**Kick-off: AC servo motor, 2 kW, with holding brake and absolute encoder**

Our machine-builder customers need a compact servo motor for feed axes, some of them vertical. It must hold its load with the power off and know its position when the power returns. We build electric motors on our own lines and plan 20,000 of these a year.

**Performance**
- 2 kW at 2,000 rpm: 9.55 N m continuous, 28.5 N m peak, 2,500 rpm at most.
- Existing amplifier: 200 V three-phase, 11 A continuous, 33 A peak.
- Power off, it holds at least the rated torque. Release supply: 24 V ±10%, 1.5 A.
- Position: 17 bits a turn, absolute, over a 5 V serial line. Turns are counted on the amplifier's 3.6 V battery.
- Shaft tip: 980 N radial and 490 N axial in use; proof loads 2,058 N radial and 980 N axial, pushing inward.

**Interfaces**
- Flange 130 mm square; pilot 110 h7, 3 mm high; four 9 mm holes on a 145 mm circle. M8 cap screws go in from the motor's side.
- Shaft 24 h6, 55 mm from the mounting face to the tip, with an 8 mm key.
- Customers' cables need a shell 22 receptacle with eight pins for power and brake, and a shell 20 receptacle with 17 pins for the encoder. Both face up.

**Room and mass**
- At most 190 mm behind the mounting face and 125 mm above the shaft's axis.
- At most 10 kg.

**Surroundings**
- Coolant spray and dust: IP65, apart from the shaft's passage.
- 0 to 40 °C, no fan. Machines mount it on an aluminium plate of at least 450 × 450 × 25 mm.
- The shaft seal wears. Customers must be able to change it without opening the motor.

**Our limits**
- We have nobody to place coils by hand.
- The brake must reach the final line finished and tested.

---

**Fitting 9.55 N m into 190 mm**

Length is the tight limit, so I start with the rotor. The 130 mm square leaves room for a 122 mm stator stack. With a 74 mm bore, the rotor is 73 mm over its magnets and band, and the air gap is 0.5 mm. A 54 mm stack then needs a shear at the rotor's surface of 9.55 / (2π × 0.0365² × 0.054) = 21 kPa, and three times that at peak. Permanent magnets can do this. For an enclosed induction rotor I would count on about 12 kPa, so its stack would be some 40 mm longer and the motor would pass 200 mm.

The winding decides the next stretch. Distributed coils need 25 to 30 mm of end turns on each side. Coils wound round single teeth fit in 10 mm, which saves at least 30 mm. I take twelve teeth and eight poles. That pairing cogs every 15 degrees, so I split the magnets into two rings, offset by 7.5 degrees, to cancel the main part of it. Each ring of eight magnets sits between the ribs of a sintered core half, and one pin clocks the two halves. At 2,500 rpm a 16.3 g magnet pulls outward with only about 38 N. That is 0.06 MPa on glue that holds several, and an aramid band helps it.

**Coils that no one places by hand**

In a closed ring, a winding needle would have to work through a 3 mm slot mouth and keep a lane free in every slot. Twelve loose segments wind easily, but then someone has to line them up again. I stamp each sheet as a chain of twelve segments on 0.5 mm hinges, with one joint cut through. The stack opens for machine winding, closes, and is welded at that joint. With 108 sheets a motor we need 2.16 million a year, which suits a progressive die.

Each tooth carries 35 turns of 1.25 mm wire on two moulded PBT half bobbins, and four coils in series make a phase. A coil's 60 g of copper is 5.5 m of wire, so a hot phase has about 0.43 Ω and the winding loses 3 × 10.5² × 0.43 = 142 W at rated torque. Iron and brake bring my estimate to 220 W. Epoxy fills the slots and surrounds the coil ends, to carry this heat to the frame.

**The housing as a heat path**

The frame is extruded 6063, 112 mm long. A die-cast one would need draft: one degree over that length is 2 mm, half of the 4 mm wall at the middle of each flat. Cast iron would add about 1.5 kg to the frame's 0.9 kg and take the motor past 10 kg. The extrusion also gives me the channels for four M5 tie bolts and the relieved corners, where an M8 head has 0.4 mm to spare.

The stack is shrunk in with 0.15 mm. Aluminium outgrows steel by about 0.0014 mm per degree on this diameter, so the grip lasts to about 125 °C. A 6 mm key backs it up. The flange, rear bracket, encoder cover and connector pedestal are A380 die castings with 0.5 mm left on the main machined faces.

**Shaft, bearings and a seal that comes out**

At 2,058 N on the tip, the root of the 24 mm seat, 50 mm back, sees 103 N m, or 76 MPa. The inner end of the keyway sees about the same. C45 yields at about 300 MPa. In use, 980 N bends these two at up to 37 MPa and the front circlip's groove at 26; with notch factors of 2 and 3 that stays under 80 MPa, against a fatigue limit of about 200.

The bearing centres are 104.5 mm apart. With 980 N at the tip, the front one carries 980 × 174 / 104.5 = 1,630 N and the rear one 650 N. I fix a 6206 at the front and let a 6204 slide at the rear in a steel liner, under a 90 N wave washer, so that the shaft can grow. An inward push goes through the front circlip and the bearing into a shoulder in the flange.

A retainer ring, screwed on from the front, clamps the front bearing and carries the lip seal. To change the seal, the customer takes out the shaft key and three M6 screws, then draws the ring out with M8 screws in the same holes. With the ring out, only its fit in the flange holds the bearing against the wave washer's 90 N. The washer can follow by 1.7 mm, from 2.2 mm fitted to 3.9 mm free, but after 0.8 mm the front balance ring would touch the flange. The shaft must therefore be held back during the change, by a tool that lets the ring pass over the tip; it has yet to be designed.

**Holding a load with the power off**

A brake in its own housing behind the rear bearing would add 16 mm for the bearing with its washer and a 4 mm wall to the length. That takes the motor to the full 190 mm, and adds a casting and a sealed joint. I put it inside the frame instead, with the bearing's hub reaching 13 mm into the magnet's bore.

Six springs of about 90 N press an armature on a splined disc with two linings. At a mean radius of 42 mm and a friction value of 0.25, it holds 2 × 540 × 0.25 × 0.042 = 11.3 N m. To lift the armature over its 0.25 mm gap, the two air gaps take about 240 ampere-turns. The coil gives 690 cold, and about 450 when hot and at 21.6 V. At a worn gap of 0.4 mm the need is 390, so it should still release, with little left for the iron.

The finished brake has to pass over the finished rotor. The disc's opening is therefore 48.9 mm at its narrowest, and the rear bearing is 47.

**Seventeen bits on a warm motor**

A glass disc with 512 lines, interpolated 256 times, gives 131,072 steps. At the track's 14.5 mm radius, an error of 0.005 mm in centring is already seven steps. The disc is therefore centred under a camera and bonded on the running shaft, and the remaining error is stored. A ring magnet turns with the disc, so that two magnetic sensors can count turns on the battery; like the interpolator, they belong on the board but aren't drawn yet. A PPS base keeps the bracket's heat away from the board; the lamp and the board's plug are rated for 125 °C.

**Leads, closing up and service**

Phase and brake leads rise through one 30 mm opening into a pedestal. It is 23 mm high, to give the leads a curl of slack, so their pins can be snapped into the receptacle outside. The encoder's wires have a loop that lets the cover stand off while they are plugged in. O-rings seal both spigots, and flat gaskets seal the cover, the pedestal and both receptacles.

The wound stator is shrunk into the warm frame and potted. The rotor, with flange and front bearing already on it, enters from the front on a fixture. The rear bracket follows with the tested brake; the bearing finds its liner first, then the shaft is turned until the spline enters the disc. Tie bolts, encoder, cover, pedestal and power receptacle close the motor.

**Against the memo**

- **Torque and speed:** to be tested. I estimate 10.5 A for rated torque, 33 A for peak, and about 145 V between lines at 2,500 rpm. The peak current has no reserve; if torque falls short, the stack must grow into the 20 mm of length left.
- **Holding:** met by calculation, 11.3 N m new and still over 10.5 at a worn gap of 0.4 mm, against 9.55. Release at 21.6 V is to be tested; the coil takes 1.25 A, but 1.49 A at 26.4 V and 0 °C. The supply gives 1.5 A, so the winding's resistance needs a lower limit.
- **Position:** not shown until the interpolator and turn sensors are on the board; then 17 bits, accuracy and turn counting are to be tested. The photodiode array's footprint and pins must be checked against its data sheet before boards are ordered.
- **Shaft loads:** met, with 76 MPa under proof load against a yield point of 300. With both working loads at 2,000 rpm, the front bearing lasts about 10,000 hours.
- **Interfaces:** met as drawn: flange 130 mm, pilot 110 × 3 mm, 9 mm holes on 145 mm, shaft 24 × 55 mm with an 8 mm key, and upward receptacles of shell 22 with eight pins and shell 20 with 17.
- **Room:** met, 170 of 190 mm behind the face and 111 of 125 mm above the axis.
- **Mass:** about 9 kg by estimate; to be weighed.
- **IP65:** to be tested.
- **Heat:** to be tested. I expect a rise of 55 K, and only on the large plate; a smaller one means a lower rating.
- **Seal change:** not shown until the tool that holds the shaft back is designed; then to be tested. The screws and the ring are reached from outside.
- **Machine winding, finished brake:** met; the stack opens for the winder, and the brake is complete, ready for its test, before it joins the bracket.
- **Volume:** to be tested on the line. Laminations, castings, bobbins and sintered pieces come from dies or moulds; the shaft, retainer, liner and encoder hub are turned.

Three weak spots stay open. The winding has no temperature sensor, so the amplifier's overload guard must protect it; its setting must be matched to the winding, or a sensor added. The brake has a third of a degree of backlash. Resetting its worn gap means taking the encoder off and calibrating it again. We must ask customers whether their vertical axes and their service can live with these two.

design.py (build123d, millimetres) builds the pieces and their assembly, and ends with product, the parts list, where each made piece names the folder of its shop programs. Its other words: bodies: what moves as one, the first standing still; joins: how the copies of a body hold; joints: a tree, each at 0 in the pose drawn; after: joints that move first; stops: copies that meet at the end of a range; springs: their two ends; cables: drawn only; order: each copy with the way it comes from, and how far; show: about six seconds of the product at work; stands: false if it is held, hung or bolted down; mounted: what a wall, door or bench holds; part_of: the larger machine; in_place: wound, tied or threaded where it sits; carries: the load of its use; yearly: how many are made in a year; spec: the ratings, loads, sizes and flows of such a product; drives: what moves each axis; tools: tool points with their payload; tolerances: datums, sizes and fits that matter, by piece. Part 1 of 3:

FILE: design.py
"""AC servo motor, 130 mm frame: 2 kW at 2000 rpm, 24 V holding brake, 17-bit absolute encoder.

Round pieces are built about z, the shaft's axis, with y up. Z_... are stations along it, from the mounting face toward the shaft's tip.
"""

import math
from functools import cache

from build123d import *


# ---- Stations
Z_TIP = 55
Z_COLLAR = 5
Z_PILOT = 3
Z_RETAINER = -4  # floor of the retainer's recess
Z_FLANGE = -12
Z_FRAME = -14
Z_FRONT_BEARING = -6.5  # front face
Z_STACK = -29.5  # front face of the laminations
Z_POWER = -101.5  # axis of the power receptacle
Z_REAR_BEARING = -112  # front face
Z_BRAKE_SEAT = -124
Z_BRACKET = -126
Z_REAR = -130.5
Z_BASE = -133.5  # seat of the encoder base
Z_SIGNAL = -150.5  # axis of the encoder receptacle
Z_END = -170

# ---- Shop allowances
STOCK = 0.5  # on cast faces that are machined
DRAFT = 1  # degrees, outside
CORE_DRAFT = 3  # degrees, inside
ROOT_R = 0.6  # of cast ribs, posts and pockets
LEAD_IN, HOLE_BREAK = 0.5, 0.3
SUNK_HEAD = 1.12  # radius of an ISO 10642 head, in thread diameters
SLIP = 0.03  # play of a spigot, off the male part
SHRINK = 0.05  # interference of a shrink fit between ground faces
BEARING_FIT = 0.01  # k5 on the shaft
KEY_FIT = 0.03  # a keyway P9 is so much narrower than its key
SHIM_T, SHIM_PLAY = 0.5, 0.06  # DIN 988 shim rings, picked from 0.1 up to suit the gap that they set

# ---- Flange and bearing retainer
SIZE = 130
AXIS_HEIGHT = SIZE / 2
CORNER_D, CORNER_R = 165, 3
PILOT_D = 110  # h7
MOUNT_PCD, MOUNT_HOLE = 145, 9
TIE_PCD, TIE_ANGLE, TIE_M = 135, 60, 5
TIE_L, TIE_THREAD, TIE_SHANK, TIE_HEAD, TIE_KEY, TIE_SOCKET = 128, 18, 4.48, (8.5, 3.5), 3, 2.2  # a DIN 7984 head
DOWEL_ANGLE, DOWEL_D, DOWEL_L, DOWEL_HOLE = 30, 5, 8, 5.3  # on the tie bolts' circle
DOWEL_DEPTH = DOWEL_L / 2 + 1
CORED_W, CORED_D, CORED_DEPTH, CORED_ARCS = 3, 4.5, 9.5, ((10, 16), (34, 22), (64, 16))  # start and span
EAR_PIN_PCD, EAR_PIN_ASIDE = 147, 7.4
STEP_INSET = 0.6  # the step behind the flange lies inside the frame's outline
RETAINER_D, RETAINER_PLAY, SEAM = 89, 0.2, 0.4
RETAINER_LIFT = 0.25  # it stands clear of its recess's floor, so that its nose bears on the bearing
NOSE_CORD, NOSE_GROOVE_W, NOSE_GROOVE, NOSE_LAND = 1, 1.3, 0.78, 0.8  # the O-ring on that nose
NOSE_RELIEF = 1  # over the bearing's seal
FACE_PCD, FACE_ANGLE, FACE_M = 71, 90, 6
FACE_SINK_D, FACE_SINK = 14, 0.8
PULL_M = 8  # under the face screws' heads the retainer is tapped for the screws that draw it out
WALL, RIB = 4, 3.5
HUB_D, HUB_LIP_D, HUB_LIP, HUB_ROOT_R = 72, 55, 4.2, 0.8  # the front bearing's housing, whose shoulder bears the face screws' pull
FACE_BOSS_D, FACE_THREAD, FACE_DRILL, Z_RIBS, Z_BOSSES = 11.5, 11.5, 13, -17, -19
SEAL_D, SEAL_W, SEAL_LIP_D = 47, 7, 43
SPIGOT_L, SPIGOT_T, ORING_CORD, ORING_GROOVE_W, ORING_GROOVE = 5, 3.2, 1.5, 2, 1.15

# ---- Frame
NOTCH, NOTCH_R, EDGE_R = 22, 11.5, 1.2  # an M8 cap screw's head clears the upper corners by 0.4
LOW_NOTCH, LOW_NOTCH_R = 25, 16  # the lower corners are relieved higher up the flanks
SIDE_GROOVES, SIDE_GROOVE_W = (22.5, 28), 2.2
TOP_GROOVES, TOP_GROOVE_W = (25, 30.5, 36), 1.6  # repeated underneath
GROOVE_DEPTH, GROOVE_R = 1.2, 0.4
FRONT_BORE, STATOR_D, STATOR_SHRINK = 120, 122, 0.15  # the frame grips the stack up to 125 C
STATOR_KEY_B, STATOR_KEY_H, STATOR_KEY_L, STATOR_KEY_CHAMFER, STATOR_KEY_PLAY = 6, 6, 14, 0.3, 0.1  # DIN 6885, flush in the frame's top under the pedestal
LEAD_HOLE = 30  # under the pedestal
Z_EARTH, EARTH_SIDE, EARTH_TURN, EARTH_M = -76.8, 12, 270, 4
LABEL_L, LABEL_H, LABEL_R, LABEL_T, Z_LABEL = 30, 24, 2, 0.1, -68.5
CLEARANCE = {3: 3.4, 4: 4.5, 5: 5.5}
PITCH = {3: 0.5, 4: 0.7, 5: 0.8, 6: 1}

# ---- Stator: 12 teeth, 4 coils of 35 turns in series a phase, in star; hot, 10.5 A give the rated torque and 33 A the peak
TEETH = 12
SHEETS, SHEET_T = 108, 0.5
STACK_L = SHEETS * SHEET_T
STATOR_BORE, TOOTH_W, SLOT_MOUTH, SLOT_R = 74, 11, 3, 0.5
SHOE, YOKE = 38.5, 53.5  # a tooth's flank runs between these, from the axis
HINGE_WEB, HINGE_RELIEF = 0.5, (0.6, 2.4)  # behind each slot the yoke is sheared through, up to a web that bends
SLIT = 0.02  # the sheared faces touch; they are drawn a hair apart
JOINT_AT, JOINT_VEE, JOINT_GROOVE_R = 57.5, 1, 1.2  # the vee that lines up the chain's two ends, and the groove for their weld
PEG_AT, PEG_HOLE, PEG_L, WELD_GROOVE_R, WELD_ANGLE = 56.3, 2.5, 2, 0.8, 6
SKIRT_T, SKIRT_PLAY, SKIRT_L, SKIRT_DRAFT = 1, 0.05, STACK_L / 2 - 0.25, 0.6
SLOT_LINER_T, SLOT_LINER_W = 0.13, 10  # a liner of tape lies under the gap between two skirts, in the room that their draft leaves
LINED = SKIRT_PLAY + SKIRT_T
SADDLE_T, SADDLE_R = 1.5, 1
CHEEK_T, INNER_CHEEK, OUTER_CHEEK, FOOT = 1.5, (17, 6), (26.4, 9), (4.5, 8)  # wide, high; long, wide
COIL_PLAY, WIRE_D = 0.6, 1.25
SEPARATOR_L, SEPARATOR_W, SEPARATOR_T, SEPARATOR_AT = STACK_L + 8, 16, 0.25, 47.35  # the film between two phases stands on the slot's floor
TAIL_SIDE, TAIL_AT, TAIL_LOW, TAIL_HIGH = 5.5, 56.5, 5.5, 8.4  # the coil's two wire ends
POTTING_H, POTTING_PIT = 10, (3.6, 7.5)  # the pits are left by the plugs in the frame's holes: diameter at a screw, depth under the frame's top
LINK_ROOM = [(55.4, 1.9), (58.3, 1.9), (58.3, 4), (60.4, 4), (60.4, 9.6), (55.4, 9.6)]  # what links and leads take of the rear potting, as one ring

# ---- Rotor: 8 poles in two rings, north and south outward by turns
POLES, SKEW = 8, 7.5
CORE_D, CORE_BORE, CORE_L = 64, 34, STACK_L / 2
CORE_RIB = (1, 1.5)  # high, wide: the magnets lie between the ribs
CORE_PIN_AT, CORE_PIN_D, CORE_PIN_L, CORE_PIN_WALL, CORE_PIN_CHAMFER, CORE_PIN_SLOT = 24.5, 4, 16, 0.8, 0.75, 0.48  # ISO 8752
MAGNET_T, MAGNET_EDGE, MAGNET_SPAN, GLUE = 4.2, 1.4, 42, 0.05
BAND_T = 0.25
RING_D, RING_T, RING_PCD, RING_HOLE = 70, 2, 54, 5

# ---- Shaft and bearings
SHAFT_D, SHAFT_ROOT_R, TIP_CHAMFER = 24, 1, 0.7  # h6
CENTRE_D, CENTRE_DRILL, CENTRE_DEPTH = 4.5, 2, 5
SEAL_NOSE_D, SEAL_NOSE_L = 28.5, 1.8
COLLAR_D = 38
OUT_KEY, OUT_KEY_FROM_TIP, KEY_DEPTH, KEY_ANGLE = (8, 7, 36), 5, 4, -30
HUB_KEY, BRAKE_SEAT_D = (8, 7, 18), 28
FRONT_BEARING, REAR_BEARING = (30, 62, 16), (20, 47, 14)  # 6206 and 6204
FRONT_CLIP, HUB_CLIP, CLIP_T, CLIP_SLOT = 28.6, 26.6, 1.5, 1.6  # DIN 471 grooves
LINER_D, LINER_PRESS, LINER_PLAY = 51, 0.08, 0.04  # the rear bearing slides in steel; pressed in, the liner closes to about G7
LINER_PILOT_L = 6  # its leading end is a slip fit, where the hub's root is stiff and would pinch the bearing
WAVE_OD, WAVE_ID, WAVE_T, WAVE_HIGH = 46.6, 39.2, 0.6, 2.2  # free height 3.9, 90 N
NECK_D, STUB_D, STUB_L, STUB_M, STUB_THREAD = 14, 10, 8, 4, 10  # the encoder's end
STUB_CENTRE_D, STUB_DRILL = 5, STUB_THREAD + 3

# ---- Brake: 6 springs of 90 N on two faces at a radius of 42 hold 11.4 N m at a friction value of 0.25, and 16 N m at 0.35.
# The coil pulls 1160 N against them; hot and at 21.6 V it pulls 920 N, and still lets go with the gap worn to 0.4
BRAKE_D, BRAKE_BORE, BRAKE_L = 114, 56, 16.5
COIL_ID, COIL_OD, POCKET_DEPTH, COIL_SKIN = 69, 93, 11.5, 0.6
BRAKE_PCD, SPRINGS, SPRING_POCKET = 103, 6, 7
GUIDE_ANGLE, GUIDE_M, BRAKE_ANGLE, BRAKE_M = 90, 4, 30, 5
SPRING_D, SPRING_WIRE, SPRING_COILS, SPRING_FREE = 6.5, 1.2, 5.5, 15.25
AIR_GAP, PLATE_T, PLATE_BORE = 0.25, 3.8, BRAKE_BORE
DISC_D, DISC_T, LINING_ID, LINING_T = 94, 2, 74, 1.25
SPACER_D, SPACER_BORE, GUIDE_PLAY = 7, 4.2, 0.1
SPACER_L = AIR_GAP + PLATE_T + DISC_T + 2 * LINING_T - SHIM_T  # a shim on each spacer sets the air gap, and takes up wear
SPLINES, SPLINE_ROOT, SPLINE_TIP, SPLINE_W, SPLINE_PLAY, SPLINE_LEAD = 18, 48.5, 53, 4.4, 0.1, 1  # with the guides' play, a third of a degree of backlash
Z_HUB, HUB_L, HUB_BOSS_D, HUB_BOSS_L, HUB_KEYWAY, HUB_CHAMFER = -88, 20, 41, 10, 3.3, 0.6
BRAKE_LEAD_SIDE, Z_BRAKE_LEAD, BRAKE_LEAD_HOLE, BRAKE_WIRE_D, BRAKE_WIRE_PITCH = -6, -112, 4, 1.4, 1.5

# ---- Rear bracket
Z_BRACKET_HUB, Z_BRACKET_DISH = -111, -129
SEAT_RING, DISH_D, BOSS_D, SHAFT_HOLE = (44, 51), 67, 10, 17
COVER_PILOT_D, BASE_PILOT_D, BASE_PILOT_L = 71.6, 20, 1.5
HUB_PILOT_D, SEAT_D = BRAKE_BORE - 0.1, BRAKE_D + 1  # the liner swells the pilot by half of that play

# ---- Encoder; heights are from the base's seat toward the rear
BASE_D, BASE_WALL, BASE_FLOOR, BASE_H, BASE_PLAY = 68, 2.2, 2.5, 14.8, 0.08
POST_PCD, POST_ANGLE, POST_D, POST_M = 60, 30, 7, 3
BASE_PEG_AT, BASE_PEG_D, BOARD_PEG_AT, BOARD_PEG_D, BOARD_PEG_ANGLES = 28, 3, 31, 2, (180, 325)  # one peg clocks the base, two place the board
TRACK_R, TOWER_D, TOWER_H = 14.5, 8.4, 8.5  # the sensor is made for 512 lines at this radius
LAMP_D, LAMP_L, LAMP_FLANGE, LAMP_TAB, LAMP_LEAD, LAMP_PITCH = 4.7, 5, (5.4, 0.8), 1, (0.45, 2), 2.54  # TO-46, its leads cropped
LAMP_SEAT, LAMP_RECESS, LAMP_SLOT = 4, 6, 4
CODE_D, CODE_BORE, CODE_T, CODE_H, CODE_PLAY = 33.2, 18, 1, 11.5, 0.2  # the play is the room to centre its tracks
ENC_HUB_D, ENC_FLANGE_D, ENC_FLANGE_T, ENC_HUB_TOP = 16, 22, 2, 17.5
COUNT_MAGNET = (18, 12, 3)
SENSOR = (5, 5, 0.9)
BOARD_T, BOARD_BORE, BOARD_HOLE, LAMP_PAD_R = 1.6, 20, 3.2, 27.5
PLUG, PLUG_AT, PLUG_WAYS, PLUG_PITCH = (16, 9.4, 6.4), 26, 6, 2

# ---- Encoder cover
COVER_D, COVER_BORE, COVER_END_T, COVER_EDGE_R = 78.4, 72, 3, 1.2
TURRET_W, TURRET_BORE, TURRET_TOP, TURRET_ROOF = 40, 34.8, 59.5, 5
COVER_CORE_DRAFT = 1.7
EAR_PCD, EAR_TIP_D, EAR_W, EAR_T, EAR_M = 104, 122, 12, 5.5, 4
FOOT_D = 80  # outside this circle the ears stand on the bracket, and set the gasket's squeeze
GASKET_WEB, GASKET_TAB, TAB_TIP_D, TAB_PLAY = 3, 3.2, 86, 0.5  # nitrile of 50 Shore A; a tab lies in a notch of each foot

# ---- Pedestal; rows are height over the frame, half width, rear, front corner and front middle from the receptacle's axis
PEDESTAL_H, PEDESTAL_ROOF, PEDESTAL_WALL, PEDESTAL_POST_D = 23, 3, 3, 8.6
PEDESTAL_ROWS = [(0, 21.4, -22, 30.6, 34.6), (12, 21.1, -21.6, 29.4, 33.3), (24, 20.7, -21.1, 26.6, 30.2)]
PEDESTAL_REAR_R, PEDESTAL_FRONT_R = 2.5, 1.2
PAD_D, PAD_PLAY = 5.2, 0.2  # bare pads reach through the gaskets under and over it: the screws clamp shell, pedestal and frame metal to metal
GASKET_T, GASKET_GAP = 1, 0.8  # squeezed by a fifth: at the pedestal by its pads, at the encoder cover by its feet, elsewhere by the screws' torque
GROMMET_L, GROMMET_T, GROMMET_PLAY = 3.5, 1.2, 0.3  # the gasket's collar in the leads' opening

# ---- Sealed MIL-C-5015 receptacles with crimp contacts: flange, its thickness, hole spacing, thread, rear barrel, pin, pins as (count, radius)
POWER = dict(flange=41.3, t=3.2, holes=31.75, thread=34.9, barrel=31.8, pin=2.4, pin_h=17.5, rings=((1, 0), (7, 9.5)))
SIGNAL = dict(flange=38.1, t=2.2, holes=29.4, thread=31.75, barrel=28.6, pin=1.6, pin_h=15.5, rings=((6, 4.4), (11, 9.2)))
SHELL_H, SHELL_WALL, SHELL_PITCH, SHELL_TURNS, SHELL_M = 19, 2, 25.4 / 18, 10, 3
BARREL_L, BARREL_PLAY, INSERT_H, CRIMP_L, SHELL_R = 6, 1.2, 5, 1, 4

# ---- Stations that follow
Z_STACK_END = Z_STACK - STACK_L
Z_STATOR_KEY = Z_STACK_END + STATOR_KEY_L / 2
Z_FRONT_SHOULDER = Z_FRONT_BEARING - FRONT_BEARING[2]
Z_WAVE_SEAT = Z_REAR_BEARING - REAR_BEARING[2] - WAVE_HIGH
Z_POLES = Z_BRAKE_SEAT + BRAKE_L
Z_ARMATURE = Z_POLES + AIR_GAP
Z_DISC = Z_ARMATURE + PLATE_T + LINING_T
Z_COUNTER_PLATE = Z_POLES + SPACER_L + SHIM_T
Z_STUB = Z_BASE - BASE_PILOT_L
Z_COVER = Z_REAR - GASKET_GAP
Z_BOARD = Z_BASE - BASE_H
POWER_SEAT = SIZE / 2 + PEDESTAL_H + GASKET_GAP
SIGNAL_SEAT = TURRET_TOP + GASKET_GAP

UP = (Align.CENTER, Align.CENTER, Align.MIN)
DOWN = (Align.CENTER, Align.CENTER, Align.MAX)
OUTWARD = (Align.MIN, Align.CENTER)


def polar(radius, angle):
    return radius * math.cos(math.radians(angle)), radius * math.sin(math.radians(angle))


def circle_of(pcd, count, start):
    return [polar(pcd / 2, start + 360 * k / count) for k in range(count)]


def square_of(side):
    return [(a * side / 2, b * side / 2) for a, b in ((1, 1), (-1, 1), (-1, -1), (1, -1))]


def slope(angle):
    return math.tan(math.radians(angle))


def half_section(points):
    """The section of a turned shape from (radius, z) or (radius, z, corner radius)."""
    with BuildSketch(Plane.XZ) as section:
        Polygon(*[p[:2] for p in points], align=None)
        for r, z, corner in (p for p in points if len(p) == 3):
            fillet(section.vertices().sort_by_distance((r, z, 0))[0], corner)
    return section.sketch


def ring(outside, inside, length):
    with BuildPart() as part:
        with BuildSketch():
            Circle(outside / 2)
            Circle(inside / 2, mode=Mode.SUBTRACT)
        extrude(amount=length)
    return part.part


# ================================================================ Housing


def body_outline(z, inset=0.0):
    """The square with relieved corners, which leave room for the M8 mounting bolts."""
    with BuildSketch(Plane.XY.offset(z)) as outline:
        Rectangle(SIZE - 2 * inset, SIZE - 2 * inset)
        for y, high, radius in ((SIZE / 2, NOTCH, NOTCH_R), (-SIZE / 2, LOW_NOTCH, LOW_NOTCH_R)):
            with Locations((SIZE / 2, y), (-SIZE / 2, y)):
                RectangleRounded(2 * (NOTCH + inset), 2 * (high + inset), radius + inset, mode=Mode.SUBTRACT)
        fillet([v for v in outline.vertices() if max(abs(v.X), abs(v.Y)) > SIZE / 2 - inset - 0.01], EDGE_R)
    return outline.sketch


def frame_section():
    with BuildSketch() as section:
        add(body_outline(0))
        with Locations([(a * SIZE / 2, b * y) for y in SIDE_GROOVES for a in (1, -1) for b in (1, -1)]):
            RectangleRounded(2 * GROOVE_DEPTH, SIDE_GROOVE_W, GROOVE_R, mode=Mode.SUBTRACT)
        with Locations([(a * x, b * SIZE / 2) for x in TOP_GROOVES for a in (1, -1) for b in (1, -1)]):
            RectangleRounded(TOP_GROOVE_W, 2 * GROOVE_DEPTH, GROOVE_R, mode=Mode.SUBTRACT)
        lips = [v for v in section.vertices() if max(abs(v.X), abs(v.Y)) > SIZE / 2 - 0.01 and min(abs(v.X), abs(v.Y)) < max(TOP_GROOVES) + TOP_GROOVE_W]
        fillet(lips, GROOVE_R)
        for angle, hole in ((TIE_ANGLE, CLEARANCE[TIE_M]), (DOWEL_ANGLE, DOWEL_HOLE)):
            with Locations(circle_of(TIE_PCD, 4, angle)):
                Circle(hole / 2, mode=Mode.SUBTRACT)
    return section.sketch


FRAME_BORE = [(FRONT_BORE / 2 + LEAD_IN, Z_FRAME), (FRONT_BORE / 2, Z_FRAME - 2 * LEAD_IN), (FRONT_BORE / 2, Z_STACK + (STATOR_D - FRONT_BORE) / 2),
              (STATOR_D / 2, Z_STACK), (STATOR_D / 2, Z_BRACKET + 2 * LEAD_IN), (STATOR_D / 2 + LEAD_IN, Z_BRACKET)]


def make_frame():
    with BuildPart() as frame:
        extrude(frame_section().moved(Location((0, 0, Z_FRAME))), amount=Z_BRACKET - Z_FRAME, dir=(0, 0, 1))
        revolve(half_section([(0, Z_FRAME), *FRAME_BORE, (0, Z_BRACKET)]), Axis.Z, mode=Mode.SUBTRACT)
        with BuildSketch(Plane.XZ):  # the leads' opening, the pedestal's screws, the earth screw and the stator's key
            with Locations((0, Z_POWER)):
                Circle(LEAD_HOLE / 2)
                with Locations(square_of(POWER["holes"])):
                    Circle(SHELL_M / 2)
            with Locations((EARTH_SIDE, Z_EARTH)):
                Circle(EARTH_M / 2)
            with Locations((0, Z_STATOR_KEY)):
                SlotOverall(STATOR_KEY_L, STATOR_KEY_B - KEY_FIT, rotation=90)
        extrude(amount=-SIZE, mode=Mode.SUBTRACT)
    return frame.part


def spigot(bore, z, way):
    """The outside of a spigot that stands on z and enters a bore of the frame, with its O-ring's groove."""
    r, land = (bore - SLIP) / 2, (SPIGOT_L - ORING_GROOVE_W) / 2
    floor = bore / 2 - ORING_GROOVE
    rows = [(r, 0), (r, land), (floor, land), (floor, SPIGOT_L - land), (r, SPIGOT_L - land), (r, SPIGOT_L - LEAD_IN), (r - LEAD_IN, SPIGOT_L)]
    return [(radius, z + way * h) for radius, h in rows]


FLANGE_FRONT = [(PILOT_D / 2, 0), (PILOT_D / 2, Z_PILOT - SEAM), (PILOT_D / 2 - SEAM, Z_PILOT), (RETAINER_D / 2 + SEAM, Z_PILOT),
                (RETAINER_D / 2, Z_PILOT - SEAM), (RETAINER_D / 2, Z_RETAINER), (FRONT_BEARING[1] / 2 + LEAD_IN, Z_RETAINER),
                (FRONT_BEARING[1] / 2, Z_RETAINER - LEAD_IN), (FRONT_BEARING[1] / 2, Z_FRONT_SHOULDER, HUB_ROOT_R), (HUB_LIP_D / 2, Z_FRONT_SHOULDER),
                (HUB_LIP_D / 2, Z_FRONT_SHOULDER - HUB_LIP)]


@cache
def flange_casting():
    """Parted at the mounting face; six ribs tie the bearing's hub to the rim."""
    z_spigot, z_hub = Z_FRAME - SPIGOT_L - STOCK, Z_FRONT_SHOULDER - HUB_LIP
    rim, recess, bore = FRONT_BORE / 2 - SPIGOT_T, RETAINER_D / 2 - STOCK, FRONT_BEARING[1] / 2 - STOCK
    with BuildPart() as casting:
        with BuildSketch(Plane.XY.offset(STOCK)) as plate:
            Rectangle(SIZE, SIZE)
            Circle(CORNER_D / 2, mode=Mode.INTERSECT)
            fillet(plate.vertices(), CORNER_R)
        extrude(amount=Z_FLANGE - STOCK, taper=DRAFT)
        extrude(body_outline(Z_FLANGE, STEP_INSET), amount=Z_FRAME - STOCK - Z_FLANGE, taper=CORE_DRAFT)
        revolve(half_section([(0, Z_PILOT + STOCK), (PILOT_D / 2 + STOCK, Z_PILOT + STOCK), (PILOT_D / 2 + 1.5 * STOCK, STOCK), (0, STOCK)]), Axis.Z)
        revolve(half_section([(0, Z_FLANGE), (FRONT_BORE / 2 + 1.5 * STOCK, Z_FLANGE), (FRONT_BORE / 2 + STOCK, z_spigot), (0, z_spigot)]), Axis.Z)
        revolve(half_section([(0, Z_FLANGE), (HUB_D / 2 + WALL, Z_FLANGE), (HUB_D / 2 + WALL, z_hub), (0, z_hub)]), Axis.Z)
        revolve(half_section([(rim + 0.2, z_hub), (rim - 1, Z_PILOT - WALL - 1, 2), (recess + WALL, Z_PILOT - WALL - 1, 2), (recess + WALL - 0.4, Z_RETAINER - WALL, 2),
                              (HUB_D / 2 + 0.8, Z_RETAINER - WALL, 2), (HUB_D / 2, z_hub)]), Axis.Z, mode=Mode.SUBTRACT)
        with BuildSketch(Plane.XY.offset(Z_RIBS)):
            with PolarLocations(bore, 6, FACE_ANGLE + 30):
                Rectangle(rim + 1 - bore, RIB - 1, align=OUTWARD)
        extrude(amount=-Z_RIBS - 1, taper=-2)
        fillet(casting.edges(Select.NEW), ROOT_R)
        with BuildSketch(Plane.XY.offset(Z_BOSSES)), Locations(circle_of(FACE_PCD, 3, FACE_ANGLE)):
            Circle(FACE_BOSS_D / 2)
        extrude(amount=Z_RETAINER - Z_BOSSES, taper=-2)
        fillet(casting.edges(Select.NEW), ROOT_R)
        revolve(half_section([(0, Z_PILOT + STOCK), (recess + 0.2, Z_PILOT + STOCK), (recess - 0.2, Z_RETAINER + STOCK, 1), (bore + 0.2, Z_RETAINER + STOCK, 1),
                              (bore - 0.6, Z_FRONT_SHOULDER + STOCK, 1), (HUB_LIP_D / 2 - STOCK, Z_FRONT_SHOULDER + STOCK), (HUB_LIP_D / 2 - STOCK - 0.2, z_hub), (0, z_hub)]),
                Axis.Z, mode=Mode.SUBTRACT)
        with Locations(Plane.XY.offset(Z_FLANGE)), Locations(circle_of(MOUNT_PCD, 4, 45)):
            Cone(MOUNT_HOLE / 2 - 0.3, MOUNT_HOLE / 2 - 0.9, STOCK - Z_FLANGE, align=UP, mode=Mode.SUBTRACT)
        with Locations(Plane.XY.offset(STOCK)), Locations(circle_of(TIE_PCD, 4, TIE_ANGLE)):
            Cone(TIE_M / 2 - 0.55, TIE_M / 2 - 1.1, 2 * STOCK - Z_FRAME, align=DOWN, mode=Mode.SUBTRACT)
        with Locations(Plane.XY.offset(Z_RETAINER + STOCK)), Locations(circle_of(FACE_PCD, 3, FACE_ANGLE)):
            Cone(FACE_M / 2 - 1.4, FACE_M / 2 - 0.7, FACE_DRILL, align=DOWN, mode=Mode.SUBTRACT)
        with BuildSketch(Plane.XY.offset(Z_FRAME - STOCK)):  # pockets from behind keep the corners' walls even
            for start, span in CORED_ARCS:
                with PolarLocations(0, 4):
                    SlotArc(CenterArc((0, 0), (FRONT_BORE + CORED_W) / 2 + 1.6 * STOCK, start, span, mode=Mode.PRIVATE), CORED_W)
            with Locations([p for aside in (EAR_PIN_ASIDE, -EAR_PIN_ASIDE) for p in circle_of(EAR_PIN_PCD, 4, 45 + aside)] + circle_of(TIE_PCD, 4, DOWEL_ANGLE)):
                Circle(CORED_D / 2)
        extrude(amount=CORED_DEPTH, taper=2 * DRAFT, mode=Mode.SUBTRACT)
        fillet(casting.edges(Select.LAST).group_by(Axis.Z)[-1], ROOT_R)
    return casting.part


def make_flange():
    z_spigot, far = Z_FRAME - SPIGOT_L, CORNER_D
    with BuildPart() as flange:
        add(flange_casting())
        revolve(half_section([(0, 10), (far, 10), (far, 0), *FLANGE_FRONT, (0, FLANGE_FRONT[-1][1])]), Axis.Z, mode=Mode.SUBTRACT)
        revolve(half_section([(far, Z_FRAME), *spigot(FRONT_BORE, Z_FRAME, -1), (PILOT_D / 2, z_spigot), (PILOT_D / 2, z_spigot - 2), (far, z_spigot - 2)]), Axis.Z, mode=Mode.SUBTRACT)
        with Locations(circle_of(MOUNT_PCD, 4, 45)):
            CounterSinkHole(MOUNT_HOLE / 2, MOUNT_HOLE / 2 + HOLE_BREAK, counter_sink_angle=90)
        with Locations(circle_of(TIE_PCD, 4, TIE_ANGLE)):
            CounterSinkHole(TIE_M / 2, TIE_M / 2 + HOLE_BREAK, counter_sink_angle=90)
        with Locations(Plane.XY.offset(Z_RETAINER)), Locations(circle_of(FACE_PCD, 3, FACE_ANGLE)):
            Hole(FACE_M / 2, FACE_THREAD)
            Hole((FACE_M - PITCH[FACE_M]) / 2, FACE_DRILL)
        with Locations((*polar(TIE_PCD / 2, DOWEL_ANGLE), Z_FRAME)):
            Cylinder((DOWEL_D - 0.02) / 2, DOWEL_DEPTH, align=UP, mode=Mode.SUBTRACT)
    return flange.part


RIM_R, NOSE_R = (RETAINER_D - RETAINER_PLAY) / 2, (FRONT_BEARING[1] - SLIP) / 2
Z_RIM, Z_NOSE_GROOVE = Z_RETAINER + RETAINER_LIFT, Z_FRONT_BEARING + NOSE_LAND
RETAINER_OUTSIDE = [(RIM_R - SEAM, Z_PILOT), (RIM_R, Z_PILOT - SEAM), (RIM_R, Z_RIM + 0.6), (RIM_R - 0.6, Z_RIM),
                    (NOSE_R, Z_RIM), (NOSE_R, Z_FRONT_BEARING + HOLE_BREAK), (NOSE_R - HOLE_BREAK, Z_FRONT_BEARING)]
RETAINER_INSIDE = [(HUB_LIP_D / 2, Z_FRONT_BEARING), (HUB_LIP_D / 2, Z_FRONT_BEARING + NOSE_RELIEF), (SEAL_LIP_D / 2, Z_FRONT_BEARING + NOSE_RELIEF),
                   (SEAL_LIP_D / 2, Z_PILOT - SEAL_W - 0.3), (SEAL_D / 2, Z_PILOT - SEAL_W - 0.3), (SEAL_D / 2, Z_PILOT - 0.8), (SEAL_D / 2 + 0.3, Z_PILOT)]


def make_retainer():
    """Carries the shaft seal, and clamps the front bearing's outer ring against the flange's shoulder."""
    with BuildPart() as retainer:
        revolve(half_section(RETAINER_OUTSIDE + RETAINER_INSIDE), Axis.Z)
        with Locations((0, 0, Z_NOSE_GROOVE)):
            add(ring(RETAINER_D, FRONT_BEARING[1] - 2 * NOSE_GROOVE, NOSE_GROOVE_W), mode=Mode.SUBTRACT)
        with Locations(Plane.XY.offset(Z_PILOT - FACE_SINK)), Locations(circle_of(FACE_PCD, 3, FACE_ANGLE)):
            CounterSinkHole(PULL_M / 2, SUNK_HEAD * FACE_M, counter_sink_angle=90)
            Cylinder(FACE_SINK_D / 2, FACE_SINK, align=UP, mode=Mode.SUBTRACT)
    return retainer.part


BRACKET_BORE = [(LINER_D / 2 + HOLE_BREAK, Z_BRACKET_HUB), (LINER_D / 2, Z_BRACKET_HUB - HOLE_BREAK), (LINER_D / 2, Z_WAVE_SEAT), (SHAFT_HOLE / 2, Z_WAVE_SEAT),
                (SHAFT_HOLE / 2, Z_BASE - BASE_PILOT_L)]
BRACKET_BACK = [((BASE_PILOT_D - SLIP) / 2 - 0.3, Z_BASE - BASE_PILOT_L), ((BASE_PILOT_D - SLIP) / 2, Z_BASE - BASE_PILOT_L + 0.3), ((BASE_PILOT_D - SLIP) / 2, Z_BASE),
                (COVER_PILOT_D / 2 - LEAD_IN, Z_BASE), (COVER_PILOT_D / 2, Z_BASE + LEAD_IN), (COVER_PILOT_D / 2, Z_REAR)]


@cache
def bracket_casting():
    """Parted at the face that meets the frame; the brake stands on a ring round the bearing's hub."""
    z_face, z_floor, z_seat, z_hub = Z_BRACKET + STOCK, Z_REAR + WALL, Z_BRAKE_SEAT + STOCK, Z_BRACKET_HUB + STOCK
    z_spigot, z_pilot = Z_BRACKET + SPIGOT_L + STOCK, Z_BASE - BASE_PILOT_L - STOCK
    rim, hub, bore = STATOR_D / 2 - SPIGOT_T, BRAKE_BORE / 2 + STOCK, LINER_D / 2 - STOCK
    with BuildPart() as casting:
        extrude(body_outline(z_face), amount=Z_REAR - STOCK - z_face, taper=2 * DRAFT)
        revolve(half_section([(0, Z_REAR), (COVER_PILOT_D / 2 + 1.5 * STOCK, Z_REAR), (COVER_PILOT_D / 2 + STOCK, Z_BASE - STOCK), (BASE_PILOT_D / 2 + 1.5 * STOCK, Z_BASE - STOCK),
                              (BASE_PILOT_D / 2 + STOCK, z_pilot), (0, z_pilot)]), Axis.Z)
        revolve(half_section([(0, z_face), (STATOR_D / 2 + 1.5 * STOCK, z_face), (STATOR_D / 2 + STOCK, z_spigot), (rim + 2, z_spigot), (rim + 2, z_hub), (0, z_hub)]), Axis.Z)
        revolve(half_section([(rim + 3, z_hub), (rim + 3, z_spigot), (rim + 0.4, z_spigot), (rim, z_floor, 1), (SEAT_RING[1] + 0.3, z_floor, 1), (SEAT_RING[1], z_seat), (SEAT_RING[0], z_seat),
                              (SEAT_RING[0] - 0.3, z_floor, 1), (DISH_D / 2 + 0.3, z_floor, 1), (DISH_D / 2, Z_BRACKET_DISH, 1), (hub + 0.6, Z_BRACKET_DISH, 1), (hub - 0.2, z_hub)]),
                Axis.Z, mode=Mode.SUBTRACT)
        with BuildSketch(Plane.XY.offset(z_seat)), PolarLocations(SEAT_RING[1] - 2, 3, BRAKE_ANGLE):  # the seat reaches out round the brake's screws
            Rectangle(BOSS_D, BOSS_D, align=OUTWARD)
        extrude(amount=z_floor - z_seat, taper=-2 * CORE_DRAFT)
        with BuildSketch(Plane.XY.offset(Z_BRAKE_SEAT - STOCK)):
            with PolarLocations(bore + 1, 6, BRAKE_ANGLE):
                Rectangle(SEAT_RING[0] + 1 - bore, RIB - 0.5, align=OUTWARD)
            with PolarLocations(bore + 1, 3, POST_ANGLE):  # three are wide enough for the encoder's screws
                Rectangle(SEAT_RING[0] + 1 - bore, POST_D - 1, align=OUTWARD)
            with PolarLocations(EAR_PCD / 2, 4, 45):
                Rectangle(BOSS_D + 2, BOSS_D - 1)
        extrude(amount=Z_BRACKET_DISH - Z_BRAKE_SEAT, taper=-2 * CORE_DRAFT)
        fillet(casting.edges(Select.NEW).filter_by_position(Axis.Z, Z_BRACKET_DISH - 1, Z_BRAKE_SEAT - STOCK - 0.01), ROOT_R)
        revolve(half_section([(0, z_hub), (bore + 0.2, z_hub), (bore - 0.6, Z_WAVE_SEAT + STOCK, 1), (SHAFT_HOLE / 2 - STOCK + 0.2, Z_WAVE_SEAT + STOCK), (SHAFT_HOLE / 2 - STOCK - 0.3, z_pilot), (0, z_pilot)]),
                Axis.Z, mode=Mode.SUBTRACT)
    return casting.part


def make_bracket():
    z_spigot, far, hub = Z_BRACKET + SPIGOT_L, CORNER_D, HUB_PILOT_D / 2
    with BuildPart() as bracket:
        add(bracket_casting())
        revolve(half_section([(far, Z_BRACKET), *spigot(STATOR_D, Z_BRACKET, 1), (SEAT_D / 2, z_spigot), (SEAT_D / 2, Z_BRAKE_SEAT), (hub, Z_BRAKE_SEAT), (hub, Z_BRACKET_HUB - LEAD_IN),
                              (hub - LEAD_IN, Z_BRACKET_HUB), *BRACKET_BORE, *BRACKET_BACK, (far, Z_REAR), (far, Z_END), (0, Z_END), (0, 0), (far, 0)]), Axis.Z, mode=Mode.SUBTRACT)
        with Locations(Plane.XY.offset(Z_REAR)):
            with Locations(circle_of(TIE_PCD, 4, TIE_ANGLE)):
                Hole(CLEARANCE[TIE_M] / 2)
            with Locations(circle_of(BRAKE_PCD, 3, BRAKE_ANGLE)):
                Hole(CLEARANCE[BRAKE_M] / 2)
            with Locations(circle_of(EAR_PCD, 4, 45)):
                Hole(EAR_M / 2)
            with Locations(circle_of(POST_PCD, 3, POST_ANGLE)):
                Hole(POST_M / 2)
            with Locations(polar(TIE_PCD / 2, DOWEL_ANGLE)):
                Hole((DOWEL_D - 0.02) / 2)
        with Locations((0, BASE_PEG_AT, Z_BASE)):
            Cylinder(BASE_PEG_D / 2, BASE_PILOT_L + LEAD_IN, align=UP, mode=Mode.SUBTRACT)
    return bracket.part


LINER_L = Z_BRACKET_HUB - Z_WAVE_SEAT
LINER_R, LINER_PILOT_R, LINER_BORE_R = (LINER_D + LINER_PRESS) / 2, (LINER_D - SLIP) / 2, (REAR_BEARING[1] + LINER_PLAY) / 2
LINER_PILOT = [(LINER_PILOT_R - LEAD_IN, 0), (LINER_PILOT_R, LEAD_IN), (LINER_PILOT_R, LINER_PILOT_L), (LINER_R, LINER_PILOT_L + LEAD_IN)]


def make_liner():
    with BuildPart() as liner:
        revolve(half_section([*LINER_PILOT, (LINER_R, LINER_L), (LINER_BORE_R + LEAD_IN, LINER_L), (LINER_BORE_R, LINER_L - LEAD_IN), (LINER_BORE_R, 0)]), Axis.Z)
    return liner.part


def make_tie_bolt():
    """Longer than stock M5 screws; its head bears on z = 0."""
    (head, high), r, z_thread = TIE_HEAD, TIE_M / 2, TIE_THREAD - TIE_L
    with BuildPart() as bolt:
        revolve(half_section([(0, high), (head / 2 - 0.3, high), (head / 2, high - 0.3), (head / 2, 0), (TIE_SHANK / 2, 0), (TIE_SHANK / 2, z_thread), (r, z_thread),
                              (r, LEAD_IN - TIE_L), (r - LEAD_IN, -TIE_L), (0, -TIE_L)]), Axis.Z)
        with BuildSketch(Plane.XY.offset(high)):
            RegularPolygon(TIE_KEY / 2, 6, major_radius=False)
        extrude(amount=-TIE_SOCKET, mode=Mode.SUBTRACT)
    return bolt.part


def keyhole(diameter, width, top, z=0.0):
    """The cover's outline: a cup with a turret on it."""
    with BuildSketch(Plane.XY.offset(z)) as outline:
        Circle(diameter / 2)
        Rectangle(width, top, align=(Align.CENTER, Align.MIN))
        fillet([v for v in outline.vertices() if v.Y > 1], 1.5)
    return outline.sketch


def ears():
    root = COVER_BORE / 2 - EAR_W / 2
    with BuildSketch() as outline, PolarLocations(root, 4, 45):
        RectangleRounded(EAR_TIP_D / 2 - root, EAR_W, 3, align=OUTWARD)
    return outline.sketch


def gasket_tabs(play):
    root = (COVER_D - GASKET_WEB) / 2
    with BuildSketch() as outline, PolarLocations(root, 4, 45):
        RectangleRounded(TAB_TIP_D / 2 + play - root, GASKET_TAB + 2 * play, 0.8 + play, align=OUTWARD)
    return outline.sketch


COVER_L = Z_COVER - Z_END


@cache
def cover_room():
    depth = COVER_L - COVER_END_T
    lean = depth * slope(COVER_CORE_DRAFT)
    with BuildPart() as room:
        loft([keyhole(COVER_BORE, TURRET_BORE, TURRET_TOP - TURRET_ROOF), keyhole(COVER_BORE - 2 * lean, TURRET_BORE - 2 * lean, TURRET_TOP - TURRET_ROOF - lean, depth)], ruled=True)
        fillet(room.faces().sort_by(Axis.Z)[-1].edges(), 1)
    return room.part


def turret_core(length):
    """The side core that casts the receptacle's opening."""
    root = (SIGNAL["barrel"] + BARREL_PLAY) / 2 - 2 * STOCK
    with BuildPart() as core, Locations(Location((0, TURRET_TOP - TURRET_ROOF - 3, Z_COVER - Z_SIGNAL), (-90, 0, 0))):
        Cone(root, root + length * slope(CORE_DRAFT), length, align=UP)
    return core.part


@cache
def cover_casting():
    """Its mouth lies on z = 0, where the die is parted."""
    lean = COVER_L * slope(DRAFT)
    top = TURRET_TOP + STOCK + lean
    with BuildPart() as casting:
        loft([keyhole(COVER_D, TURRET_W, top), keyhole(COVER_D - 2 * lean, TURRET_W - 2 * lean, top - lean, COVER_L)], ruled=True)
        fillet(casting.faces().sort_by(Axis.Z)[-1].edges(), COVER_EDGE_R)
        extrude(ears(), amount=EAR_T, taper=2 * DRAFT)
        with BuildSketch():  # the feet
            add(ears())
            Circle(FOOT_D / 2, mode=Mode.SUBTRACT)
            add(gasket_tabs(TAB_PLAY), mode=Mode.SUBTRACT)
        extrude(amount=-GASKET_GAP, taper=CORE_DRAFT)
        add([cover_room(), turret_core(3 * TURRET_ROOF)], mode=Mode.SUBTRACT)
        with Locations(Plane.XY.offset(EAR_T)), Locations(circle_of(EAR_PCD, 4, 45)):
            Cone(CLEARANCE[EAR_M] / 2 + 0.4, CLEARANCE[EAR_M] / 2, EAR_T + GASKET_GAP, align=DOWN, mode=Mode.SUBTRACT)
    return casting.part


def make_cover():
    with BuildPart() as cover:
        add(cover_casting())
        split(bisect_by=Plane.XZ.offset(-TURRET_TOP), keep=Keep.TOP)  # the receptacle's seat
        with BuildSketch(Plane.XZ.offset(-TURRET_TOP)):
            with Locations((0, Z_COVER - Z_SIGNAL)):
                Circle((SIGNAL["barrel"] + BARREL_PLAY) / 2)
                with Locations(square_of(SIGNAL["holes"])):
                    Circle(SHELL_M / 2)
        extrude(amount=TURRET_ROOF + 3, mode=Mode.SUBTRACT)
    return cover.part


def make_cover_gasket():
    with BuildPart() as gasket:
        with BuildSketch():
            add(keyhole(COVER_D, TURRET_W, TURRET_TOP))
            add(gasket_tabs(0))
            add(keyhole(COVER_D - 2 * GASKET_WEB, TURRET_W - 2 * GASKET_WEB, TURRET_TOP - GASKET_WEB), mode=Mode.SUBTRACT)
        extrude(amount=GASKET_T)
    return gasket.part


def pedestal_plan(z, half, rear, corner, middle):
    """Square at the rear and bowed at the front, which points along x."""
    with BuildSketch(Plane.XY.offset(z)) as plan:
        with BuildLine():
            Polyline((corner, half), (rear, half), (rear, -half), (corner, -half))
            ThreePointArc((corner, -half), (middle, 0), (corner, half))
        make_face()
        fillet(plan.vertices().group_by(Axis.X)[-1], PEDESTAL_FRONT_R)
        fillet(plan.vertices().group_by(Axis.X)[0], PEDESTAL_REAR_R)
    return plan.sketch


def pedestal_hollow(z, lean, forward):
    """The room for the leads, round four screw posts."""
    _, half, rear, corner, middle = PEDESTAL_ROWS[0]
    wall, at, post = PEDESTAL_WALL + lean, POWER["holes"] / 2, PEDESTAL_POST_D / 2 + lean
    with BuildSketch(Plane.XY.offset(z)) as hollow:
        add(pedestal_plan(0, half - wall, rear + wall, corner - wall - forward, middle - wall - forward))
        with Locations((at, at + post), (at, -at - post)):
            RectangleRounded(2 * post, 4 * post, post - 0.5, mode=Mode.SUBTRACT)
        with Locations((-at - post, at + post), (-at - post, -at - post)):
            RectangleRounded(4 * post, 4 * post, post, mode=Mode.SUBTRACT)
        fillet([v for v in hollow.vertices() if v.X < at + post + 0.01 and (abs(v.Y) > half - wall - 0.01 or v.X < rear + wall + 0.01)], 0.8)
    return hollow.sketch


@cache
def pedestal_room():
    with BuildPart() as room:
        loft([pedestal_hollow(0, 0, 0), pedestal_hollow(PEDESTAL_H - PEDESTAL_ROOF, 0.8, 0.8)], ruled=True)
        fillet(room.faces().sort_by(Axis.Z)[-1].edges(), ROOT_R)
        with Locations((0, 0, PEDESTAL_H - PEDESTAL_ROOF)):
            Cone((POWER["barrel"] + BARREL_PLAY) / 2 + 0.15, (POWER["barrel"] + BARREL_PLAY) / 2, PEDESTAL_ROOF, align=UP)
    return room.part


@cache
def pedestal_casting():
    """z = 0 is the frame's top; the die is parted at the gasket's face."""
    with BuildPart() as casting:
        loft([pedestal_plan(*row) for row in PEDESTAL_ROWS])
        split(bisect_by=Plane.XY.offset(PEDESTAL_H), keep=Keep.BOTTOM)
        fillet(casting.faces().sort_by(Axis.Z)[-1].edges(), 1)
        add(pedestal_room(), mode=Mode.SUBTRACT)
        split(bisect_by=Plane.XY.offset(GASKET_GAP), keep=Keep.TOP)
        with Locations(Plane.XY.offset(GASKET_GAP)), Locations(square_of(POWER["holes"])):
            Cone(PAD_D / 2 - 0.1, PAD_D / 2, GASKET_GAP + STOCK, align=DOWN)
        with Locations(Plane.XY.offset(PEDESTAL_H)), Locations(square_of(POWER["holes"])):
            Cone(PAD_D / 2, PAD_D / 2 - 0.06, GASKET_GAP, align=UP)
        with Locations(Plane.XY.offset(PEDESTAL_H / 2)), Locations(square_of(POWER["holes"])):  # the screws' holes are cored from both ends
            Cone(SHELL_M / 2 - 0.4, SHELL_M / 2, PEDESTAL_H / 2 + GASKET_GAP, align=UP, mode=Mode.SUBTRACT)
            Cone(SHELL_M / 2, SHELL_M / 2 - 0.4, PEDESTAL_H / 2 + STOCK, align=DOWN, mode=Mode.SUBTRACT)
    return casting.part


def make_pedestal():
    with BuildPart() as pedestal:
        add(pedestal_casting())
        split(bisect_by=Plane.XY, keep=Keep.TOP)  # the lower pads' faces
        with Locations(square_of(POWER["holes"])):
            Hole(CLEARANCE[SHELL_M] / 2)
    return pedestal.part


def make_pedestal_gasket():
    """Its collar lines the frame's opening as the leads' grommet; the earth lug lies in its window."""
    collar = (LEAD_HOLE - GROMMET_PLAY) / 2
    with BuildSketch() as window:
        add(pedestal_hollow(0, 0.6, -0.6))
        split(bisect_by=Plane.YZ.offset(LEAD_HOLE / 2 + 2), keep=Keep.TOP)
    with BuildPart() as gasket:
        with BuildSketch():
            add(pedestal_plan(*PEDESTAL_ROWS[0]))
            add(window.sketch, mode=Mode.SUBTRACT)
            Circle(collar - GROMMET_T, mode=Mode.SUBTRACT)
            with Locations(square_of(POWER["holes"])):
                Circle((PAD_D + PAD_PLAY) / 2, mode=Mode.SUBTRACT)
        extrude(amount=GASKET_T)
        revolve(half_section([(collar - GROMMET_T, 0), (collar, 0), (collar - 0.15, -GROMMET_L), (collar - GROMMET_T + 0.05, -GROMMET_L)]), Axis.Z)
    return gasket.part


def make_power_gasket():
    """It seals round the receptacle's barrel; its corners are open for the pedestal's pads."""
    corner = POWER["flange"] - POWER["holes"] + PAD_D + PAD_PLAY
    with BuildPart() as gasket:
        with BuildSketch():
            Rectangle(POWER["flange"], POWER["flange"])
            Circle(POWER["barrel"] / 2 + 0.2, mode=Mode.SUBTRACT)
            with Locations(square_of(POWER["flange"])):
                RectangleRounded(corner, corner, (PAD_D + PAD_PLAY) / 2, mode=Mode.SUBTRACT)
        extrude(amount=GASKET_T)
    return gasket.part


def make_label():
    with BuildPart() as label:
        with BuildSketch():
            RectangleRounded(LABEL_L, LABEL_H, LABEL_R)
        extrude(amount=LABEL_T)
    return label.part


# ================================================================ Stator

HALF_PITCH = 180 / TEETH


def slot_section():
    """A slot that lies along x: its mouth, the undersides of two shoes, two flanks and the yoke."""
    shoe_tip = SHOE * slope(HALF_PITCH) - SLOT_MOUTH / 2 / math.cos(math.radians(HALF_PITCH))
    tooth = [(SHOE, shoe_tip), (SHOE, TOOTH_W / 2), (YOKE, TOOTH_W / 2), (YOKE, YOKE * slope(HALF_PITCH))]
    side = [(STATOR_BORE / 2 - 2, -SLOT_MOUTH / 2), *(tuple(Vector(p).rotate(Axis.Z, -HALF_PITCH))[:2] for p in tooth)]
    with BuildSketch() as slot:
        Polygon(*side, *[(x, -y) for x, y in side[-2::-1]], align=None)
        fillet([v for v in slot.vertices() if abs(abs(v.Y) - SLOT_MOUTH / 2) > 0.01], SLOT_R)
    return slot.sketch


STACK_R = (STATOR_D + STATOR_SHRINK) / 2
RELIEF_AT = STACK_R - HINGE_WEB - HINGE_RELIEF[0] / 2
SLOT_ANGLES = [HALF_PITCH * (2 * k + 1) for k in range(TEETH)]
# The sheared lines behind a slot that lies along x: one joint is cut right through, the other eleven are hinges
JOINT_CUT = [(YOKE, 0), (JOINT_AT - JOINT_VEE, 0), (JOINT_AT, JOINT_VEE), (JOINT_AT + JOINT_VEE, 0), (STACK_R - JOINT_GROOVE_R + SLIT, 0)]
HINGE_CUT = [(YOKE, 0), (RELIEF_AT - HINGE_RELIEF[0] / 2 + SLIT, 0)]


def slit(line):
    with BuildSketch() as cut:
        Polygon(*[(x, y - SLIT / 2) for x, y in line], *[(x, y + SLIT / 2) for x, y in line[::-1]], align=None)
    return cut.sketch


def hinge_relief():
    with BuildSketch() as relief, Locations((RELIEF_AT, 0)):
        Rectangle(*HINGE_RELIEF)
    return relief.sketch


def stack_outline():
    """A weld groove on each segment's back, and the notch for the key."""
    with BuildSketch() as outline:
        Circle(STACK_R)
        with PolarLocations(STACK_R, TEETH, WELD_ANGLE):
            Circle(WELD_GROOVE_R, mode=Mode.SUBTRACT)
        with Locations((0, SIZE / 2)):
            RectangleRounded(STATOR_KEY_B + STATOR_KEY_PLAY, 2 * (STATOR_KEY_H + 2 * STATOR_KEY_PLAY), 0.3, mode=Mode.SUBTRACT)
    return outline.sketch


def make_lamination():
    """A chain of twelve hinged segments, stamped shut. The stack is bent straight for winding, then rolled up and welded at its joint."""
    with BuildPart() as lamination:
        with BuildSketch():
            add(stack_outline())
            Circle(STATOR_BORE / 2, mode=Mode.SUBTRACT)
            with PolarLocations(0, TEETH, HALF_PITCH):
                add(slot_section(), mode=Mode.SUBTRACT)
            with PolarLocations(PEG_AT, TEETH):
                Circle(PEG_HOLE / 2, mode=Mode.SUBTRACT)
            with Locations([Rot(Z=angle) for angle in SLOT_ANGLES[1:]]):
                add(slit(HINGE_CUT), mode=Mode.SUBTRACT)
                add(hinge_relief(), mode=Mode.SUBTRACT)
            with Locations(Rot(Z=SLOT_ANGLES[0])):
                add(slit(JOINT_CUT), mode=Mode.SUBTRACT)
                with Locations((STACK_R, 0)):
                    Circle(JOINT_GROOVE_R, mode=Mode.SUBTRACT)
        extrude(amount=SHEET_T)
    return lamination.part


def slot_rooms(inset, radius):
    """The two half slots beside a tooth that lies along x, set in from the steel, from z = 0 down to a skirt's end."""
    with BuildPart() as rooms:
        with BuildSketch(), Locations(((SHOE + YOKE) / 2, 0)), PolarLocations(TOOTH_W / 2 + inset, 2, 90):
            RectangleRounded(2 * TOOTH_W, YOKE - SHOE - 2 * inset, radius, align=OUTWARD)
        extrude(amount=-SKIRT_L, taper=SKIRT_DRAFT)
    return rooms.part


def bobbin_section(x, *heights):
    """What the wire lies on, between these heights over the stack's face."""
    side = [(TOOTH_W / 2 + LINED - max(z, -STACK_L - z) * slope(SKIRT_DRAFT), z) for z in heights]
    with BuildSketch(Plane.YZ.offset(x)) as section:
        Polygon(*side, *[(-y, z) for y, z in side[::-1]], align=None)
        fillet([v for v in section.vertices() if v.Y > 0 or v.Y < -STACK_L], SADDLE_R)
    return section.sketch

@cache
def make_insulator():
    """Half a bobbin for a tooth that lies along x: two skirts that line the slots, a saddle between two cheeks, and a foot with a peg."""
    with BuildPart() as insulator:
        for x, wide in ((SHOE, INNER_CHEEK[0]), (YOKE, OUTER_CHEEK[0])):
            with BuildSketch(), Locations((x, 0)):
                Rectangle(YOKE - SHOE, wide)
            extrude(amount=-SKIRT_L, taper=-SKIRT_DRAFT)
        add(slot_rooms(SKIRT_PLAY, SKIRT_T + SLOT_R), mode=Mode.INTERSECT)
        add(slot_rooms(LINED, SLOT_R), mode=Mode.SUBTRACT)
        extrude(bobbin_section(SHOE, 0, SADDLE_T), amount=YOKE - SHOE)
        for x, (wide, high) in ((SHOE + LINED - CHEEK_T, INNER_CHEEK), (YOKE - LINED, OUTER_CHEEK)):
            with BuildSketch(), Locations((x, 0)):
                Rectangle(CHEEK_T, wide, align=OUTWARD)
            extrude(amount=high, taper=SKIRT_DRAFT)
        with BuildSketch(), Locations((YOKE, 0)):
            Rectangle(*FOOT, align=OUTWARD)
        extrude(amount=SADDLE_T, taper=DRAFT)
        with Locations((PEG_AT, 0, 0)):
            Cone(PEG_HOLE / 2 - 0.15, PEG_HOLE / 2 - 0.05, PEG_L, align=DOWN)
        with BuildSketch(Plane.YZ.offset(YOKE - CHEEK_T)):  # notches for the wire's ends
            with Locations((TAIL_SIDE, TAIL_LOW - 1), (-TAIL_SIDE, TAIL_LOW - 1)):
                Trapezoid(2.6, OUTER_CHEEK[1], 87, align=(Align.CENTER, Align.MAX), rotation=180)
        extrude(amount=2 * CHEEK_T, mode=Mode.SUBTRACT)
    return insulator.part


COIL_ENDS = SHOE + LINED + COIL_PLAY, YOKE - LINED - COIL_PLAY


def coil_flank(x):
    return x * slope(HALF_PITCH) - COIL_PLAY / 2


@cache
def make_coil():
    """Wound on a tooth that lies along x, from z = 0 to the stack's length; its two ends come out at the top."""
    wide, long = TOOTH_W + 2 * LINED, STACK_L + 2 * SADDLE_T
    with BuildPart() as coil:
        for x in COIL_ENDS:
            build = coil_flank(x) - wide / 2
            with BuildSketch(Plane.YZ.offset(x)), Locations((0, STACK_L / 2)):
                RectangleRounded(wide + 2 * build, long + 2 * build, SADDLE_R + build)
        loft()
        bobbin = bobbin_section(0, -STACK_L - SADDLE_T, -STACK_L / 2, SADDLE_T)
        extrude(bobbin.moved(Location((0, 0, STACK_L))), amount=YOKE, mode=Mode.SUBTRACT)
        for y in (TAIL_SIDE, -TAIL_SIDE):
            with BuildLine() as tail:
                FilletPolyline((YOKE - 2, y, STACK_L + TAIL_LOW), (TAIL_AT, y, STACK_L + TAIL_LOW), (TAIL_AT, y, STACK_L + TAIL_HIGH), radius=WIRE_D)
            with BuildSketch(Plane.YZ.offset(YOKE - 2)), Locations((y, STACK_L + TAIL_LOW)):
                Circle(WIRE_D / 2)
            sweep(path=tail.wire())
    return coil.part


SLOT_LINER_LEGS = (INNER_CHEEK[0] - TOOTH_W) / 2, (OUTER_CHEEK[0] - TOOTH_W) / 2


def make_slot_liner():
    """It is stuck on a tooth's flank, z = 0; its legs lie on the shoe and on the yoke."""
    half, (shoe, yoke) = (YOKE - SHOE) / 2, SLOT_LINER_LEGS
    with BuildPart() as liner:
        with BuildSketch(Plane.XZ):
            RectangleRounded(2 * half, 2 * yoke, SLOT_R, align=(Align.CENTER, Align.MIN))
            offset(amount=-SLOT_LINER_T, mode=Mode.SUBTRACT)
            with Locations((-half, shoe), (half, yoke)):
                Rectangle(2 * half, 2 * yoke, align=(Align.CENTER, Align.MIN), mode=Mode.SUBTRACT)
        extrude(amount=SLOT_LINER_W / 2, both=True)
    return liner.part


ON_FLANKS = [Location(((SHOE + YOKE) / 2, side * TOOTH_W / 2, -STACK_L / 2), (-90 * side, 0, 0)) for side in (1, -1)]  # of a tooth that lies along x, under the stack's face z = 0


def make_separator():
    with BuildPart() as separator:
        with BuildSketch():
            Rectangle(SEPARATOR_W, SEPARATOR_L)
        extrude(amount=SEPARATOR_T)
    return separator.part


IN_SLOT = Location((SEPARATOR_AT, SEPARATOR_T / 2, -STACK_L / 2), (90, 0, 0))  # a separator in a slot that lies along x, under the stack's face z = 0


def make_slot_potting():
    """The resin that closes a slot along x from mouth to floor; what soaks into the coils isn't drawn"""
    (near, far), edge = COIL_ENDS, INNER_CHEEK[0] / 2 + SKIRT_L * slope(SKIRT_DRAFT) + SKIRT_PLAY
    side = [(SHOE, edge), (near, edge), (near, coil_flank(near)), (far, coil_flank(far)), (YOKE + 1, coil_flank(far))]
    with BuildPart() as potting:
        with BuildSketch():
            add(slot_section())
            Circle(STATOR_BORE / 2, mode=Mode.SUBTRACT)
            with Locations(Rot(Z=HALF_PITCH), Rot(Z=-HALF_PITCH)):  # two coils on their bobbins
                Polygon((SHOE - 1, 0), *[(x, -y) for x, y in side], *side[::-1], align=None, mode=Mode.SUBTRACT)
            with Locations((SEPARATOR_AT + 1, 0)):
                Rectangle(SEPARATOR_W + 2, SEPARATOR_T, mode=Mode.SUBTRACT)
        extrude(amount=STACK_L)
    return potting.part


def make_potting(bore, coil):
    """Epoxy round the coils' ends, on the stack's face z = 0; it is one pour with the slots' resin, and leads the coils' heat to the frame."""
    with BuildPart() as potting:
        revolve(half_section([(STATOR_BORE / 2, 0), *bore, (bore[-1][0], POTTING_H), (STATOR_BORE / 2, POTTING_H, 1)]), Axis.Z)
        with PolarLocations(0, TEETH):
            add(make_insulator(), mode=Mode.SUBTRACT)
            add(coil, mode=Mode.SUBTRACT)
        with PolarLocations(0, TEETH, HALF_PITCH):
            add(IN_SLOT * make_separator(), mode=Mode.SUBTRACT)
    return potting.part


def make_front_potting():
    return make_potting([(STATOR_D / 2, 0), (FRONT_BORE / 2, (STATOR_D - FRONT_BORE) / 2)], make_coil().rotate(Axis.X, 180))


def make_rear_potting():
    """It holds the links and the leads, which leave it only under the frame's opening."""
    diameter, depth = POTTING_PIT
    with BuildPart() as potting:
        add(make_potting([(STATOR_D / 2, 0)], make_coil().translate((0, 0, -STACK_L))))
        revolve(half_section(LINK_ROOM), Axis.Z, mode=Mode.SUBTRACT)
        with BuildSketch(Plane.XZ.offset(depth - SIZE / 2)), Locations((0, Z_STACK_END - Z_POWER)):
            Circle(LEAD_HOLE / 2)
            with Locations(square_of(POWER["holes"])):
                Circle(diameter / 2)
        extrude(amount=-depth, mode=Mode.SUBTRACT)
    return potting.part


# ================================================================ Rotor

Z_RING = Z_STACK + RING_T
Z_HUB_CLIP = Z_HUB - HUB_L
Z_OUT_KEY = Z_TIP - OUT_KEY_FROM_TIP - OUT_KEY[2] / 2
Z_HUB_KEY = Z_HUB - HUB_L / 2
Z_SHAFT_END = Z_STUB - STUB_L
# Lengths of the shaft behind the collar: diameter, the station where each ends, its lead-in
REAR_STEPS = [(CORE_BORE + SHRINK, Z_HUB, 0.8), (BRAKE_SEAT_D - 0.02, Z_REAR_BEARING, LEAD_IN), (REAR_BEARING[0] + BEARING_FIT, Z_REAR_BEARING - REAR_BEARING[2] - 1, 0.8),
              (NECK_D, Z_STUB, 0.3), (STUB_D - 0.02, Z_SHAFT_END, LEAD_IN)]
JOURNAL_D = FRONT_BEARING[0] + BEARING_FIT
SHAFT_FRONT = [(SHAFT_D / 2 - TIP_CHAMFER, Z_TIP), (SHAFT_D / 2, Z_TIP - TIP_CHAMFER), (SHAFT_D / 2, Z_COLLAR, SHAFT_ROOT_R), (SEAL_NOSE_D / 2, Z_COLLAR), (JOURNAL_D / 2, Z_COLLAR - SEAL_NOSE_L),
               (JOURNAL_D / 2, Z_FRONT_SHOULDER), (COLLAR_D / 2, Z_FRONT_SHOULDER), (COLLAR_D / 2, Z_RING)]
